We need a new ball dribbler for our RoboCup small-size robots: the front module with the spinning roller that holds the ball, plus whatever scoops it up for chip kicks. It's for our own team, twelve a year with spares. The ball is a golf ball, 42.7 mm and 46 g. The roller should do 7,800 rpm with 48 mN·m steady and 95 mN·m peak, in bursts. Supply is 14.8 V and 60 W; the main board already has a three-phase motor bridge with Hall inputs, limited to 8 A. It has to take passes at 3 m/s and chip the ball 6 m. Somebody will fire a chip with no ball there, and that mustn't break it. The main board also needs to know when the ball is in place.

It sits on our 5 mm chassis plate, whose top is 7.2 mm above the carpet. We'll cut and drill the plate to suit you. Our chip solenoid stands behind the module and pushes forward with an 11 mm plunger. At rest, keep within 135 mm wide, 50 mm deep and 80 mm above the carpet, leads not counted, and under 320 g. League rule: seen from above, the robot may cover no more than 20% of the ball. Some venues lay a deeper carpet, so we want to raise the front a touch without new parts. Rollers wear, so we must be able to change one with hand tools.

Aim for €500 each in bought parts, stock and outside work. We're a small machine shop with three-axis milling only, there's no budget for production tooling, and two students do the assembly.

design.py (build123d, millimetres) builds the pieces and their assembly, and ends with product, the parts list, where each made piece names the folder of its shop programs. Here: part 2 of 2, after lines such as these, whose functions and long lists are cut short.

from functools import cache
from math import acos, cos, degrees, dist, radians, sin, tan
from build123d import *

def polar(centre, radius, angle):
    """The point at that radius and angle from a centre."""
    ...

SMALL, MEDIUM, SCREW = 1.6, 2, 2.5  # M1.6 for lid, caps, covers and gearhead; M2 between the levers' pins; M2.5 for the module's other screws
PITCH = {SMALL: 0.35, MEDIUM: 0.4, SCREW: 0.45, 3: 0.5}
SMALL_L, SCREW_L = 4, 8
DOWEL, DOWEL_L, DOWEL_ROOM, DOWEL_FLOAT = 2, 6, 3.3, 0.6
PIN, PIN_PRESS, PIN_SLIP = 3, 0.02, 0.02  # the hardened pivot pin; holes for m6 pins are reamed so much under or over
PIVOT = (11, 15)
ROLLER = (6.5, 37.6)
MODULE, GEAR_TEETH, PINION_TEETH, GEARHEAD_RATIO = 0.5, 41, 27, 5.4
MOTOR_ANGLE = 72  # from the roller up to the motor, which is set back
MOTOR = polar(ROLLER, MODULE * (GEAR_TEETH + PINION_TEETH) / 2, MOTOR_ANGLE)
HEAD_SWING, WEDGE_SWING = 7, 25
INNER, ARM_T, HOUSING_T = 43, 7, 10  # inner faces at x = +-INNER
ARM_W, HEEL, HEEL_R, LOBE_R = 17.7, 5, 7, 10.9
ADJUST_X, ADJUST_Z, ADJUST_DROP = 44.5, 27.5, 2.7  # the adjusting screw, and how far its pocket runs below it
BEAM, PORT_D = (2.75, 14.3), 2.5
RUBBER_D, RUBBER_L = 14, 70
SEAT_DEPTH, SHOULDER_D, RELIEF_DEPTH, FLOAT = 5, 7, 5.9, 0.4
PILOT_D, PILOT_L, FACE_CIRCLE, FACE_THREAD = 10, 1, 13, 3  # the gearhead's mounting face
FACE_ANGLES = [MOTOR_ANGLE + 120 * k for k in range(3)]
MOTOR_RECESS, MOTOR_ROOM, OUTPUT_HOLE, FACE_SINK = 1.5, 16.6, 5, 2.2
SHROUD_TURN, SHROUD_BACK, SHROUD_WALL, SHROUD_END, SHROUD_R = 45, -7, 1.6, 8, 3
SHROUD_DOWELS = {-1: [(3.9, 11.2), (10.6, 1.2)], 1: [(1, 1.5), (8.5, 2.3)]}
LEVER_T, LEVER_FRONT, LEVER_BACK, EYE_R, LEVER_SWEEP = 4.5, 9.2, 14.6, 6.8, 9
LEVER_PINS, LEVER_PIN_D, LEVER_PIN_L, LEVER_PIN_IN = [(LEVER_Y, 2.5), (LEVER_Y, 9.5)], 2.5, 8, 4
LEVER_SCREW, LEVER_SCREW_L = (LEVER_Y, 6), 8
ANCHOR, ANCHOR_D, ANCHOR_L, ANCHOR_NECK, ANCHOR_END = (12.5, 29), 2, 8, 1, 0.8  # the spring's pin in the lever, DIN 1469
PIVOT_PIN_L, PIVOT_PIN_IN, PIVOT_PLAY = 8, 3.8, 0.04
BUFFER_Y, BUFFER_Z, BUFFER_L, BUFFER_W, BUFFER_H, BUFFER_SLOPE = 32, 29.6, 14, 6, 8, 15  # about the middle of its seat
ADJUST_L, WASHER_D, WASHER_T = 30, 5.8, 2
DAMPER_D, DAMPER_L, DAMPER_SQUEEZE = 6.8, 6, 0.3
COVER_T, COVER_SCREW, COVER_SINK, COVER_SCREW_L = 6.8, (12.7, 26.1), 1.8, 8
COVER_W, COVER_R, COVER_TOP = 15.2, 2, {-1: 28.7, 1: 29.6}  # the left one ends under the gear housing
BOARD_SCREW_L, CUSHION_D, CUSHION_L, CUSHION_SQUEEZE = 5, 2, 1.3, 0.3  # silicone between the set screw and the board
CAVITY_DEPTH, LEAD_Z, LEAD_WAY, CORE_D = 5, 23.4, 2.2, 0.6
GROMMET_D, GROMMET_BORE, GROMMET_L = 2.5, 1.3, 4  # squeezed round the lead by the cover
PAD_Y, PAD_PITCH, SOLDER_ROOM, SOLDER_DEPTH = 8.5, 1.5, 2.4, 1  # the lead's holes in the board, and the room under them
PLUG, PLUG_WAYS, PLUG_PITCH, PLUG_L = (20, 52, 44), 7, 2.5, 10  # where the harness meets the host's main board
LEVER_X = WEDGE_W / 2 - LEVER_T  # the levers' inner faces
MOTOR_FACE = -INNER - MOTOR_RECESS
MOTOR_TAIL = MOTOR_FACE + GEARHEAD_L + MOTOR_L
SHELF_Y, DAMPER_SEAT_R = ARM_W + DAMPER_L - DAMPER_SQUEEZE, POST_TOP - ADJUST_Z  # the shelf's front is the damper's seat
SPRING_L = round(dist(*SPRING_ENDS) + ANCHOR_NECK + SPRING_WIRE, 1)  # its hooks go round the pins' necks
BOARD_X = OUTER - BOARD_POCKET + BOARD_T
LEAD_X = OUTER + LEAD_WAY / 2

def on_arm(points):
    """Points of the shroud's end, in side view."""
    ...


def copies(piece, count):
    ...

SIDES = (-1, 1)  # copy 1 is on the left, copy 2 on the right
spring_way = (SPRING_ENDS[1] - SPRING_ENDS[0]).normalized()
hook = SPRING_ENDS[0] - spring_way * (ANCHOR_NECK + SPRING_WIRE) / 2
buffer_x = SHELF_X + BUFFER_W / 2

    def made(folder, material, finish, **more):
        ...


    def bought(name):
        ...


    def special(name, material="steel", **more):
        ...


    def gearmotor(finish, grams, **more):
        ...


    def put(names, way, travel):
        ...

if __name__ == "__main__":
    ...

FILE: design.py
    def arm_steps(side):
        k, name = (1, "Left") if side < 0 else (2, "Right")
        inside, outside = (-side, 0, 0), (side, 0, 0)
        return [{"put": [f"{name} arm-1"]}, put([f"Bearing outer ring-{k}", f"Bearing inner ring-{k}"], inside, 10), put(f"Bearing cap-{k}", inside, 10),
                put([f"Cap screw-{2 * k - 1}", f"Cap screw-{2 * k}"], inside, 12), put(f"Pivot bush-{k}", outside, 10),
                put("Sender board-1" if side < 0 else "Receiver board-1", outside, 10), put(f"Lead sleeve-{k}", outside, 10), put(f"{name} sensor cover-1", outside, 10),
                put(f"Board cushion-{k}", outside, 10), put([f"Cover screw-{k}", f"Board screw-{k}"], outside, 15)]

    def plug_way(column, row):
        """Columns count from the left; the upper row is 1."""
        return ["frame", [PLUG[0] + (column - PLUG_WAYS // 2) * PLUG_PITCH, PLUG[1], PLUG[2] + (row - 0.5) * PLUG_PITCH], [0, 1, 0]]

    def motor_wire(d, colour, row, place, bend, way):
        """From its row and place on the motor's tail, round a bend, back through the open shroud to the plug."""
        start = Vector(MOTOR_TAIL, *polar(polar(MOTOR, row, -25), place, 65))
        back = Vector(0, *polar((0, 0), 1, -25))
        return {"d": d, "finish": colour + " plastic", "through": [["head", start, RIGHT], ["head", start + (back + Vector(RIGHT)) * bend, back], way]}

    def sensor_wire(s, k, colour):
        """From hole k of the board, through the sleeve, up the outside of the arm and round behind the lever's tail, to the plug's lower row."""
        place = k - (len(CORES[s]) - 1) / 2
        out, up = polar((0, 0), 0.35, 360 * place / len(CORES[s]))  # in the bundle
        x, z = s * (LEAD_X + out), LEAD_Z + up
        return {"d": CORE_D, "finish": colour + " plastic", "through": [
            ["head", [s * BOARD_X, PAD_Y, LEAD_Z + place * PAD_PITCH], [s, 0.8, -0.7 * place]],
            ["head", [x, COVER_W - GROMMET_L, z], BACK], ["head", [x, COVER_W, z], BACK],
            ["head", [x, 20.6 - 0.8 * up, 27 + 0.6 * up], [0, 0.6, 0.8]], ["head", [x, 27.5 - 0.8 * up, 37.5 + 0.6 * up], [0, 0.6, 0.8]],
            ["frame", [s * 40, 44 + out, 46 + up], [-s, 0.25, -0.2]], plug_way(k if s < 0 else 4 + k, 0)]}

    def arm_tolerances(s):
        """From the inner face, the bearing seat and the first dowel."""
        seat, dowel_hole = [*ROLLER, s * SEAT_DEPTH / 2], [*on_arm(SHROUD_DOWELS[s])[0], s * DOWEL_ROOM / 2]
        pilot = [{"at": [*MOTOR, -MOTOR_RECESS - PILOT_L / 2], "size": "H7", "position": 0.03}] if s < 0 else []  # sets the gears' centre distance
        return {"general": "ISO 2768-mK", "datums": [[BEAM[0], HEEL + HEEL_R, 0], seat, dowel_hole],
                "features": [{"at": seat, "size": "H7", "ra": 0.8}, {"at": dowel_hole, "size": "H7", "position": 0.03}, *pilot]}

    def length_tolerance(point, half):
        return {"general": "ISO 2768-mK", "datums": [[*point, -half]], "features": [{"at": [*point, half], "place": 0.05}]}

    CORES = {-1: ("black", "red"), 1: ("black", "yellow", "red")}
    LEFT, RIGHT, FRONT, BACK = (-1, 0, 0), (1, 0, 0), (0, -1, 0), (0, 1, 0)
    OPEN_SIDE = (0, *polar((0, 0), 1, SHROUD_TURN - 90))
    GEAR_SCREW_WAY = (0, *polar((0, 0), 1, MOTOR_ANGLE + 90))
    GREY, DARK_GREY, PALE = "#626262 anodised aluminium", "#545454 anodised aluminium", "#a4a6ba anodised aluminium"
    HARD, PLAIN = "aluminium 7075-T6", "aluminium 6061-T6"
    POSTS = ["Left post-1", "Right post-1"]
    GEARMOTOR = ["Gearhead-1", "Gearhead output-1", "Motor-1", "Motor rotor-1"]

    product = {
        "name": "Soccer robot ball dribbler with chip wedge",
        "yearly": 12,
        "part_of": "RoboCup small-size soccer robot",  # its chassis carries feet and posts, its main board the plug; its chip solenoid strikes the wedge's back
        "stands": False,
        "mounted": [*copies("Foot", 2), *POSTS],
        "pieces": {
            "Left arm": made("left_arm", HARD, GREY),
            "Right arm": made("right_arm", HARD, GREY),
            "Gear lid": made("gear_lid", PLAIN, GREY),
            "Shroud": made("shroud", PLAIN, "#0c0c0c anodised aluminium"),
            "Tail clamp": made("tail_clamp", HARD, GREY),
            "Bearing cap": made("bearing_cap", HARD, "#1ec8c8 anodised aluminium"),
            "Roller shaft": made("roller_shaft", "alloy steel 42CrMo4", "blackened steel"),  # quenched and tempered bar
            "Roller sleeve": made("roller_sleeve", "silicone", "black rubber"),
            "Motor gear": made("motor_gear", "brass C360", "brass"),
            "Roller pinion": made("roller_pinion", "stainless steel 303", "stainless steel"),
            "Wedge": made("wedge", HARD, DARK_GREY),
            "Lever": made("lever", HARD, "#b4b0dc anodised aluminium"),
            "Lever bush": made("lever_bush", "phosphor bronze", "bronze"),
            "Pivot bush": made("pivot_bush", "phosphor bronze", "bronze"),
            "Foot": made("foot", HARD, "#0a0ac8 anodised aluminium"),
            "Left post": made("left_post", HARD, PALE),
            "Right post": made("right_post", HARD, PALE),
            "Left sensor cover": made("left_sensor_cover", PLAIN, GREY),
            "Right sensor cover": made("right_sensor_cover", PLAIN, GREY),
            "Sender board": made("sender_board", "FR4", "green plastic"),
            "Receiver board": made("receiver_board", "FR4", "green plastic"),
            "Damper": made("damper", "foam", "light grey foam"),  # dense cellular polyurethane, 0.5 MPa at a tenth's squeeze
            "Tail liner": made("tail_liner", "silicone", "black rubber"),  # 35 Shore A; it bears the motor's heat
            "Stop washer": made("stop_washer", "TPU", "dark grey rubber"),  # 90 Shore A
            "Buffer": made("buffer", "foam", "black foam"),  # cellular polyurethane for end stops, 0.65 g/cm3, 0.8 MPa at a tenth's squeeze
            "Rest pad": made("rest_pad", "TPU", "black rubber"),  # 90 Shore A
            "Board cushion": made("board_cushion", "silicone", "black rubber"),
            "Lead sleeve": made("lead_sleeve", "silicone", "black rubber"),
            "Return spring": made("return_spring", "stainless steel 304", "stainless steel"),  # hard-drawn wire
            "Motor": gearmotor("black paint", 44),
            "Motor rotor": gearmotor("steel", 14),
            "Gearhead": gearmotor("stainless steel", 13, threads=[{"male": False, "d": SMALL, "pitch": PITCH[SMALL], "from": [*p, 0], "to": [*p, FACE_THREAD]}
                                                                   for p in (polar((0, 0), FACE_CIRCLE / 2, a) for a in FACE_ANGLES)]),
            "Gearhead output": gearmotor("steel", 7),
            "Bearing outer ring": bought("BEARING 684"),
            "Bearing inner ring": bought("BEARING 684"),
            "Pivot pin": special(f"hardened dowel pin ISO 8734 {PIN}x{PIVOT_PIN_L}", "bearing steel 100Cr6"),
            "Lever pin": special(f"hardened dowel pin ISO 8734 {LEVER_PIN_D}x{LEVER_PIN_L}", "bearing steel 100Cr6"),
            "Anchor pin": special(f"grooved pin with neck DIN 1469 {ANCHOR_D}x{ANCHOR_L}"),
            "Shroud dowel": bought(f"ISO2338 {DOWEL}x{DOWEL_L}"),
            # All screws go in with medium thread lock, but for the adjusting and locking screws.
            **{name: bought(f"ISO4762 M{SCREW}x{SCREW_L}") for name in ("Shroud screw", "Clamp screw")},
            "Lever screw": bought(f"ISO4762 M{MEDIUM}x{LEVER_SCREW_L}"),
            **{name: bought(f"ISO4762 M{SMALL}x{SMALL_L}") for name in ("Lid screw", "Gearhead screw")},
            # The chip's blow on the hubs pries at the caps: their screws are black, class 12.9, and tightened to 0.25 N m.
            "Cap screw": special(f"ISO4762 M{SMALL}x{SMALL_L} 12.9", "alloy steel 42CrMo4", finish="blackened steel"),
            "Gear screw": bought(f"ISO4026 M{SCREW}x3"),
            "Locking screw": special(f"set screw M{SCREW}x3 with brass tip", threads=[{"male": True, "d": SCREW, "pitch": PITCH[SCREW], "from": [0, 0, 0], "to": [0, 0, -3]}]),
            "Adjusting screw": bought(f"ISO4762 M{SCREW}x{ADJUST_L}"),
            "Steel washer": bought(f"ISO7089 M{SCREW}"),  # 300 HV
            "Cover screw": bought(f"ISO4762 M{SMALL}x{COVER_SCREW_L}"),
            "Board screw": bought(f"ISO4026 M{SCREW}x{BOARD_SCREW_L}"),
            "Harness plug": {"bought": "keyed crimp plug 14-way, two rows, 2.5 mm pitch, 8 A", "material": "PA6", "finish": "white plastic", "grams": 1.5},
        },
        "bodies": {
            "frame": copies("Foot", 2),
            "head": ["Left arm-1", "Right arm-1", "Shroud-1", "Gear lid-1", "Motor-1", "Gearhead-1", "Tail liner-1", "Tail clamp-1", "Clamp screw-1", "Sender board-1", "Receiver board-1",
                     "Left sensor cover-1", "Right sensor cover-1", *copies("Lid screw", 3), *copies("Gearhead screw", 3),
                     *[c for name in ("Pivot bush", "Bearing outer ring", "Bearing cap", "Lead sleeve", "Cover screw", "Board cushion", "Board screw") for c in copies(name, 2)],
                     *[c for name in ("Shroud dowel", "Shroud screw", "Cap screw") for c in copies(name, 4)]],
            "rotor": ["Motor rotor-1"],
            "output": ["Gearhead output-1", "Motor gear-1", "Gear screw-1"],
            "roller": ["Roller shaft-1", "Roller sleeve-1", "Roller pinion-1", "Gear screw-2", *copies("Bearing inner ring", 2)],
            "wedge": ["Wedge-1", "Anchor pin-1", *copies("Lever pin", 4), *[c for name in ("Lever", "Lever bush", "Lever screw") for c in copies(name, 2)]],
        },
        "joins": [
            *[[f"{a}-{k}", f"{b}-{k}", "press"] for k in (1, 2) for a, b in (("Pivot pin", "Foot"), ("Lever bush", "Lever"))],
            *[[f"{pad}-{k}", name, "glue"] for k, name in enumerate(POSTS, 1) for pad in ("Damper", "Buffer", "Rest pad")],
            *[[c, "Shroud-1", "press"] for c in copies("Shroud dowel", 4)],  # m6 in H7 is only a light drive fit; the arms shut them in
            *[[c, "Wedge-1", "press"] for c in copies("Lever pin", 4)],
            ["Anchor pin-1", "Lever-1", "press"], ["Anchor pin-2", "Left post-1", "press"],
            ["Tail liner-1", "Shroud-1", "glue"],
            ["Roller sleeve-1", "Roller shaft-1", "glue"],
        ],
        "joints": [
            # The ball pushes the head back from 5 N on, and the dampers return it; the posts' noses end the swing. The wedge's foot stays on its rest pads meanwhile, clear of the ball.
            {"name": "head", "type": "hinge", "on": "frame", "moves": "head", "at": [0, *PIVOT], "axis": LEFT, "range": [0, HEAD_SWING], "holds_by": "load"},
            {"name": "roller", "type": "hinge", "on": "head", "moves": "roller", "at": [0, *ROLLER], "axis": RIGHT},  # plus gives the ball backspin
            {"name": "gearhead output", "type": "hinge", "on": "head", "moves": "output", "at": [MOTOR_FACE, *MOTOR], "axis": RIGHT},
            {"name": "motor rotor", "type": "hinge", "on": "head", "moves": "rotor", "at": [0, *MOTOR], "axis": RIGHT},
            {"name": "wedge", "type": "hinge", "on": "head", "moves": "wedge", "at": [0, *ROLLER], "axis": LEFT, "range": [0, WEDGE_SWING]},  # thrown by the host's solenoid
        ],
        "stops": [
            {"joint": "head", "at": 0, "between": ["Left arm-1", "Steel washer-2"]},
            {"joint": "head", "at": HEAD_SWING, "between": ["Left arm-1", "Left post-1"]},
            {"joint": "wedge", "at": 0, "between": ["Lever-1", "Rest pad-1"]},
            {"joint": "wedge", "at": WEDGE_SWING, "between": ["Lever-1", "Buffer-1"]},  # the buffers take a chip that misses the ball, and give about half their height
        ],
        "couples": [
            {"follows": "gearhead output", "drive": "roller", "ratio": -PINION_TEETH / GEAR_TEETH, "between": ["Motor gear-1", "Roller pinion-1"]},
            {"follows": "motor rotor", "drive": "gearhead output", "ratio": GEARHEAD_RATIO, "between": ["Motor rotor-1", "Gearhead output-1"], "unit": True},
        ],
        # 17 mN m at 28,000 rpm, through 3.56:1 at 80%: 48 mN m at 7,800 rpm. The host limits the current to 8 A and must be set to cap the draw at 60 W.
        # The roller runs only in bursts of seconds, near the ball. The gearhead is a wear part at this speed; the spur pair runs in lithium grease.
        "drives": [{"joint": "roller", "by": ["Motor-1", "Motor rotor-1"], "rated": 0.048, "peak": 0.095, "speed": 7800 * 6}],
        "tools": [{"on": "Roller sleeve-1", "at": [0, *polar(ROLLER, RUBBER_D / 2, 218)], "payload_kg": 0.046}],  # where a golf ball touches
        "springs": [
            *[{"copy": f"Damper-{k}", "from": ["head", [s * ADJUST_X, SHELF_Y - DAMPER_L, ADJUST_Z]], "to": ["frame", [s * ADJUST_X, SHELF_Y, ADJUST_Z]]} for k, s in enumerate(SIDES, 1)],
            {"copy": "Return spring-1", "from": ["wedge", hook], "to": ["frame", hook + spring_way * SPRING_L]},
        ],
        # Rails, all from the host's main board, which also has the fuse, main switch, current limit and radio timeout:
        #   14.8 V, 4 A (8 A peak): three-phase bridge -> three phase wires -> motor
        #   5 V, 15 mA: Hall sensors, their three signals to the FPGA -> five Hall wires
        #   5 V square wave, 20 mA: sender board, by two wires
        #   3.3 V, 1 mA: receiver board, its signal to the band-pass filter, by three wires
        "cables": [
            *[motor_wire(1.3, colour, 3, 2.5 * (k - 1), 5, plug_way(k, 1)) for k, colour in enumerate(("red", "black", "white"))],
            *[motor_wire(0.9, colour, -3, 1.8 * (k - 2), 6.5, plug_way(2 + k, 1) if k else plug_way(3, 0)) for k, colour in enumerate(("green", "blue", "yellow", "brown", "grey"))],
            *[sensor_wire(s, k, colour) for s in SIDES for k, colour in enumerate(CORES[s])],
        ],
        "order": [
            {"group": "right arm", "steps": arm_steps(1)},
            {"group": "shroud", "steps": [{"put": ["Shroud-1"]}, put("Tail liner-1", OPEN_SIDE, 20), put(["Shroud dowel-1", "Shroud dowel-2"], LEFT, 8), put(["Shroud dowel-3", "Shroud dowel-4"], RIGHT, 8)]},
            {"group": "lever 1", "steps": [{"put": ["Lever-1"]}, put(["Lever bush-1", "Anchor pin-1"], RIGHT, 10)]},
            {"group": "lever 2", "steps": [{"put": ["Lever-2"]}, put("Lever bush-2", RIGHT, 8)]},
            {"group": "wedge", "steps": [{"put": ["Wedge-1"]}, put(["Lever pin-1", "Lever pin-2"], LEFT, 10), put(["Lever pin-3", "Lever pin-4"], RIGHT, 10),
                                         put("@lever 1", LEFT, 10), put("Lever screw-1", LEFT, 12)]},
            {"group": "roller", "steps": [{"put": ["Roller shaft-1"]}, put("Roller sleeve-1", RIGHT, 90)]},  # over wet silicone adhesive
            {"group": "head", "steps": [
                *arm_steps(-1), put(GEARMOTOR, RIGHT, 25), put(copies("Gearhead screw", 3), LEFT, 15), put("@wedge", RIGHT, 15), put("@roller", RIGHT, 110),
                put("@lever 2", RIGHT, 20), put("Lever screw-2", RIGHT, 12), put("@shroud", RIGHT, 100), put(["Shroud screw-1", "Shroud screw-2"], LEFT, 20),
                put("Tail clamp-1", OPEN_SIDE, 15), put("Clamp screw-1", OPEN_SIDE, 15), put("@right arm", RIGHT, 20), put(["Shroud screw-3", "Shroud screw-4"], RIGHT, 15),
                put("Roller pinion-1", LEFT, 15), put("Motor gear-1", LEFT, 15), put(copies("Gear screw", 2), GEAR_SCREW_WAY, 15),
                put("Gear lid-1", LEFT, 12), put(copies("Lid screw", 3), LEFT, 12)]},
            *[{"group": f"foot {k}", "steps": [{"put": [f"Foot-{k}"]}, put(f"Pivot pin-{k}", way, 8)]} for k, way in ((1, RIGHT), (2, LEFT))],
            *[{"group": f"post {k}", "steps": [{"put": [name]}, put([f"Damper-{k}", f"Rest pad-{k}"], FRONT, 10), put(f"Buffer-{k}", (0, 0, 1), 5),
                                               *[put("Anchor pin-2", RIGHT, 10)] * (k == 1)]} for k, name in enumerate(POSTS, 1)],
            *[{"group": f"adjuster {k}", "steps": [{"put": [f"Adjusting screw-{k}"]},  # the soft washer is snug on the thread
                                                   *[put(c, BACK, 32) for c in (f"Steel washer-{2 * k - 1}", f"Stop washer-{k}", f"Steel washer-{2 * k}")]]} for k in (1, 2)],
            {"put": ["@foot 1"]}, put("@head", RIGHT, 20), put("@foot 2", RIGHT, 15), put("@post 1", BACK, 20), put("@post 2", BACK, 20),
            put("@adjuster 1", FRONT, 40), put("@adjuster 2", FRONT, 40), put("Locking screw-1", LEFT, 15), put("Locking screw-2", RIGHT, 15),
            put("Return spring-1", RIGHT, 8),  # hooked on one pin and stretched to the other
            put("Harness plug-1", BACK, 10),  # the leads are soldered to the boards before these go in, and latched into the plug last
        ],
        "tolerances": {"Left arm": arm_tolerances(-1), "Right arm": arm_tolerances(1),
                       # these two lengths set the levers' side play between the caps
                       "Shroud": length_tolerance((7.5, 7.5), INNER), "Wedge": length_tolerance((LEVER_BACK - 0.5, 12), LEVER_X)},
        "show": [
            {"move": {"roller": 720}, "seconds": 1.5, "steady": True},  # spinning, ready for a pass
            {"move": {"roller": 960, "head": HEAD_SWING}, "seconds": 0.5},  # the ball arrives
            {"move": {"roller": 1440, "head": 0}, "seconds": 1},
            {"move": {"roller": 2160}, "seconds": 1.5, "steady": True},  # dribbling
            {"move": {"roller": 2340, "wedge": WEDGE_SWING}, "seconds": 0.5},  # chip kick
            {"move": {"roller": 2520, "wedge": 0}, "seconds": 1},
        ],
        "spec": {
            "grams": 270,
            "volts": 14.8,
            "watts": 60,
            "loads": [{"on": "Roller shaft-1", "newtons": 200, "way": BACK, "at": [0, *ROLLER]},  # a pass at 3 m/s
                      {"on": "Wedge-1", "newtons": 200, "way": [0, 1, -1], "at": [0, 1.5, 2.5]},  # the same on the wedge at rest
                      {"on": "Wedge-1", "newtons": 1000, "way": [0, 0, -1], "at": [0, ROLLER[0], 7.5]},  # the downward share of the ball's blow in a 6 m chip
                      *[{"on": name, "newtons": 600, "way": [0, 0, -1], "at": [s * buffer_x, BUFFER_Y, BUFFER_Z]} for s, name in zip(SIDES, POSTS)]],  # a chip that misses the ball
        },
    }
